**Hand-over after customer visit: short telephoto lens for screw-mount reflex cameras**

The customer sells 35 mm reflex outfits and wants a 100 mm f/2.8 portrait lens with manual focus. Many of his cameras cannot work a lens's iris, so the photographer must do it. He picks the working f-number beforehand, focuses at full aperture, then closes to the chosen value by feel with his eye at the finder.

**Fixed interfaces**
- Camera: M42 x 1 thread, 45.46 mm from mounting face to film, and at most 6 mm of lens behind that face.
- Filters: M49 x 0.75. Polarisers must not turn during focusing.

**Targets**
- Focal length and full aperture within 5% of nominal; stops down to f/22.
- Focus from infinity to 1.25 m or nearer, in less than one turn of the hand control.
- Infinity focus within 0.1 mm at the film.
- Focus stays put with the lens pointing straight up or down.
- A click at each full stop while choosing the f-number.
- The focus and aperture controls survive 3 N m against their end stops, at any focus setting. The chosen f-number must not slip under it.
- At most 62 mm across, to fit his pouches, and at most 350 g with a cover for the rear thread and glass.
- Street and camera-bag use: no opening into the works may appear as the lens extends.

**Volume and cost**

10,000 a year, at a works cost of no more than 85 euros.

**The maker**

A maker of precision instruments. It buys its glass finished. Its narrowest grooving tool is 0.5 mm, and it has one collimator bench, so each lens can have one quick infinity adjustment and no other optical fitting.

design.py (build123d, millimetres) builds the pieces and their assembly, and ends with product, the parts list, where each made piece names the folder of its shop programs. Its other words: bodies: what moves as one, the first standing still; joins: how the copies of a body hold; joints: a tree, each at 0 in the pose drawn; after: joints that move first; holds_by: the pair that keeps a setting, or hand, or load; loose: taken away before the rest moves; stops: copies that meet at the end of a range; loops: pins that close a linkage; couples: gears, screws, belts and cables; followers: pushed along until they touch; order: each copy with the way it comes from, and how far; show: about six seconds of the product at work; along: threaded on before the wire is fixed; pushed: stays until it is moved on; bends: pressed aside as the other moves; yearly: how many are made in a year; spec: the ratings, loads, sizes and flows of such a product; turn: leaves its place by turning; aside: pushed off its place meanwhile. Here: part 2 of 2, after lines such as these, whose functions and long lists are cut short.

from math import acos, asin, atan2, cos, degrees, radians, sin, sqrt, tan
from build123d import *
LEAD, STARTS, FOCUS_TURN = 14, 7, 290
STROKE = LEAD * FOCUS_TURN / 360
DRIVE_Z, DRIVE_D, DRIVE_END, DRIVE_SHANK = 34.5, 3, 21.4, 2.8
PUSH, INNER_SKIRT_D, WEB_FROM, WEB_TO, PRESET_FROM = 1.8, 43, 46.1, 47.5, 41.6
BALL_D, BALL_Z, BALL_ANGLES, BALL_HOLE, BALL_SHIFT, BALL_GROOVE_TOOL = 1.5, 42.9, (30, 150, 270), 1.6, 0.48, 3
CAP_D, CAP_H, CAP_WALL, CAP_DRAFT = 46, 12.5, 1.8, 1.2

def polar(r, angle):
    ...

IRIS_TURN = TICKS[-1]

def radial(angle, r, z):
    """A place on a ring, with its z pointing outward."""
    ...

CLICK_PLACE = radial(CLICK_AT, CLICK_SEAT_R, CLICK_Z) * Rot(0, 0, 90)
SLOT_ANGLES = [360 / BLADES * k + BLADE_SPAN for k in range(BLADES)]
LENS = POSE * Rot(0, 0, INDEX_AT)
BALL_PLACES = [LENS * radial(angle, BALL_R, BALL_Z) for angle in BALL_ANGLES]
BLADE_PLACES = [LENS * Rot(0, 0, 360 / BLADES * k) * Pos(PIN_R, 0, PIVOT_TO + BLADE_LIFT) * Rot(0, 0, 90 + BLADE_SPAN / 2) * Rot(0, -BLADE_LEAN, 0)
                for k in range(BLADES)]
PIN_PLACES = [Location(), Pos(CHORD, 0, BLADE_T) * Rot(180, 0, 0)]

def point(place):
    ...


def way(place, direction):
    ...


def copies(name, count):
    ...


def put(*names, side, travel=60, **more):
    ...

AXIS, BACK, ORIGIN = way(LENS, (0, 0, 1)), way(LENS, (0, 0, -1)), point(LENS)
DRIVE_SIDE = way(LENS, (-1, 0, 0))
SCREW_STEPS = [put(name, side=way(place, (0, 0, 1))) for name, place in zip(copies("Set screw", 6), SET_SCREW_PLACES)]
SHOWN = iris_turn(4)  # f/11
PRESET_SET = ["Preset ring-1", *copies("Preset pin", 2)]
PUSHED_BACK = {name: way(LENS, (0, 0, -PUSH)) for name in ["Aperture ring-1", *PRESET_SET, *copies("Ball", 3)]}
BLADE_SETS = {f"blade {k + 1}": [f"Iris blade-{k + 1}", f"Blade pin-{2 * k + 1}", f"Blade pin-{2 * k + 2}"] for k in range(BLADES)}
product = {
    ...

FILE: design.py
    "bodies": {
        "barrel": ["Rear barrel-1"],
        "cap": ["Rear cap-1"],
        "focus ring": ["Drive sleeve-1", "Focus ring-1", "Focus grip-1", *copies("Set screw", 3)],
        "block": [
            "Inner helicoid-1", "Infinity shim-1", "Optical tube-1", "Pivot ring-1", "Rear cell-1", "Front element-1", "Doublet crown-1",
            "Doublet flint-1", "Rear meniscus-1", "Rear element-1", "Spacer-1", "Light baffle-1", "Doublet ring-1", "Name ring-1",
            "Lock ring-1", "Middle sleeve-1", "Preset spring-1", "Click spring-1", "Front ring-1", *copies("Set screw", 6)[3:]],
        "preset ring": PRESET_SET,
        **{f"ball {n}": [f"Ball-{n}"] for n in (1, 2, 3)},
        "aperture ring": ["Aperture ring-1"],
        "control ring": ["Control ring-1", "Drive screw-1"],
        **BLADE_SETS,
    },
    "joins": [  # all screws and ring threads inside the lens are also locked with lacquer
        *[[pin_copy, "Preset ring-1", "press"] for pin_copy in copies("Preset pin", 2)],
        ["Focus grip-1", "Focus ring-1", "glue"],
        ["Doublet flint-1", "Doublet crown-1", "glue"],
        *[[pin_copy, blade_copy, "stake"] for blade_copy, *pins in BLADE_SETS.values() for pin_copy in pins],
    ],

    "joints": [
        {"name": "cap off", "type": "slide", "on": "barrel", "moves": "cap", "at": [0, 0, 0], "axis": [0, 0, -1], "range": [0, CAP_H], "loose": True},
        {"name": "focus", "type": "hinge", "on": "barrel", "moves": "focus ring", "at": ORIGIN, "axis": AXIS, "range": [0, FOCUS_TURN],
         "holds_by": ["Focus spring-1", "Drive sleeve-1"]},
        {"name": "extension", "type": "slide", "on": "barrel", "moves": "block", "at": ORIGIN, "axis": AXIS, "range": [0, STROKE]},
        {"name": "preset", "type": "turn-slide", "on": "block", "moves": "preset ring", "at": ORIGIN, "axis": AXIS,
         "range": {"slide": [-PUSH, 0], "turn": [0, IRIS_TURN]}, "after": {"preset.slide": -PUSH, "aperture": 0}, "holds_by": ["Preset pin-1", "Front ring-1"]},
        # Counted from the preset stop: the aperture ring opens the iris from there, and closes it to there again
        {"name": "aperture", "type": "hinge", "on": "preset ring", "moves": "aperture ring", "at": ORIGIN, "axis": AXIS, "range": [-IRIS_TURN, 0],
         "after": {"preset.turn": IRIS_TURN}, "holds_by": ["Preset ring-1", "Aperture ring-1"]},
        *[{"name": f"ball {n}", "type": "slide", "on": "aperture ring", "moves": f"ball {n}", "at": point(place), "axis": way(place, (0, 0, 1)),
           "range": [-BALL_SHIFT, 0]} for n, place in enumerate(BALL_PLACES, 1)],
        {"name": "iris", "type": "hinge", "on": "block", "moves": "control ring", "at": ORIGIN, "axis": AXIS},
        *[{"name": body, "type": "hinge", "on": "block", "moves": body, "at": point(place), "axis": AXIS} for body, place in zip(BLADE_SETS, BLADE_PLACES)],
    ],
    "stops": [
        *[{"joint": "focus", "at": end, "between": ["Drive sleeve-1", "Stop screw-1"]} for end in (0, FOCUS_TURN)],
        *[{"joint": "preset.turn", "at": end, "between": ["Drive screw-1", "Optical tube-1"]} for end in (0, IRIS_TURN)],
        {"joint": "preset.slide", "at": 0, "between": ["Aperture ring-1", "Front ring-1"]},
        {"joint": "preset.slide", "at": -PUSH, "between": ["Aperture ring-1", "Optical tube-1"]},
        {"joint": "aperture", "at": -IRIS_TURN, "between": ["Drive screw-1", "Optical tube-1"]},
        {"joint": "aperture", "at": 0, "between": ["Aperture ring-1", "Preset pin-1"]},
    ],
    "loops": [
        {"type": "slot", "between": ["aperture ring", "control ring"], "at": point(LENS * radial(180, DRIVE_END - 0.6, DRIVE_Z)), "axis": DRIVE_SIDE, "along": AXIS},
        *[{"type": "slot", "between": ["control ring", body], "at": point(place * PIN_PLACES[1]), "axis": AXIS, "along": way(LENS, (*polar(1, angle), 0))}
          for body, place, angle in zip(BLADE_SETS, BLADE_PLACES, SLOT_ANGLES)]],
    "couples": [{"follows": "extension", "drive": "focus", "ratio": LEAD / 360, "between": ["Inner helicoid-1", "Drive sleeve-1"], "left": True, "starts": STARTS}],
    "followers": [{"joint": f"ball {n}", "between": [f"Ball-{n}", "Preset ring-1", "Optical tube-1"], "pushed": True} for n in (1, 2, 3)],
    "bends": [["Preset spring-1", "Preset ring-1"]],
    "order": [
        {"group": "block", "steps": [
            {"put": ["Optical tube-1"]},
            *[step for body, place in zip(BLADE_SETS, BLADE_PLACES) for step in [{"group": body, "steps": [
                {"put": BLADE_SETS[body][:1]},
                put(BLADE_SETS[body][1], side=way(place, (0, 0, -1)), travel=0.5),
                put(BLADE_SETS[body][2], side=way(place, (0, 0, 1)), travel=0.5)]}]],
            # The last blades are bent and tucked under the first, not laid straight in
            {"group": "iris", "steps": [
                {"put": ["Pivot ring-1"]}, *[put(f"@{body}", side=AXIS, travel=5) for body in BLADE_SETS], put("Control ring-1", side=AXIS)]},
            put("@iris", side=BACK),
            put("Rear cell-1", side=BACK),
            put("Rear meniscus-1", side=BACK),
            put("Spacer-1", side=BACK),
            put("Rear element-1", side=BACK),
            put("Light baffle-1", side=BACK),
            put("Drive screw-1", side=DRIVE_SIDE),
            put("Click spring-1", side=way(LENS * CLICK_PLACE, (0, 0, 1))),
            put("Middle sleeve-1", side=AXIS),
            put("Preset spring-1", side=AXIS),
            {"group": "preset", "steps": [{"put": PRESET_SET[:1]}, put(*PRESET_SET[1:], side=AXIS)]},
            {"group": "aperture", "steps": [  # grease keeps the balls in their holes
                {"put": ["Aperture ring-1"]}, *[put(f"Ball-{n}", side=way(place, (0, 0, 1))) for n, place in enumerate(BALL_PLACES, 1)],
                put("@preset", side=BACK)]},
            put("@aperture", side=AXIS),
            put("Front ring-1", side=AXIS),
            *[{**step, "aside": PUSHED_BACK} for step in SCREW_STEPS[3:]],
            {"group": "doublet", "steps": [{"put": ["Doublet crown-1"]}, put("Doublet flint-1", side=BACK)]},
            put("@doublet", side=AXIS),
            put("Doublet ring-1", side=AXIS),
            put("Front element-1", side=AXIS),
            put("Name ring-1", side=AXIS),
            put("Infinity shim-1", side=BACK)]},
        {"put": ["Rear barrel-1"]},
        put("Guide ring-1", side=AXIS),
        put(*copies("Key screw", 4), side=AXIS),
        {"group": "helicoid", "steps": [
            {"put": ["Drive sleeve-1"]}, put("Inner helicoid-1", side=AXIS, travel=20, lead=-LEAD, at=ORIGIN), put("Lock ring-1", side=BACK)]},
        put("@helicoid", side=AXIS),
        put("Focus spring-1", side=AXIS),
        put("Sleeve retainer-1", side=AXIS),
        put("Stop screw-1", side=BACK),
        {"group": "focus ring", "steps": [{"put": ["Focus ring-1"]}, put("Focus grip-1", side=AXIS)]},
        put("@focus ring", side=AXIS),
        *SCREW_STEPS[:3],
        put("@block", side=AXIS),  # straight in; the lock ring is turned onto it
        put("Rear cap-1", side=[0, 0, -1]),
    ],
    "show": [
        {"move": {"preset.slide": -PUSH}, "seconds": 0.4},
        {"move": {"preset.turn": SHOWN, "aperture": 0}, "seconds": 1},
        {"move": {"preset.slide": 0}, "seconds": 0.4},
        {"move": {"preset.turn": SHOWN, "aperture": -SHOWN}, "seconds": 0.8},
        {"move": {"focus": FOCUS_TURN}, "seconds": 1.5},
        {"move": {"preset.turn": SHOWN, "aperture": 0}, "seconds": 0.8},
        {"move": {"focus": 0}, "seconds": 1.2},
    ],
    "spec": {"grams": 295, "mates": [["Rear barrel-1", "M42x1"], ["Front ring-1", "M49x0.75"]],
             "work": [{"drive": "focus", "by": "hand", "out": "extension", "travel": STROKE, "newtons": 2}],
             "loads": [{"joint": joint, "newton_metres": 3} for joint in ("focus", "preset.turn", "aperture")]},
}
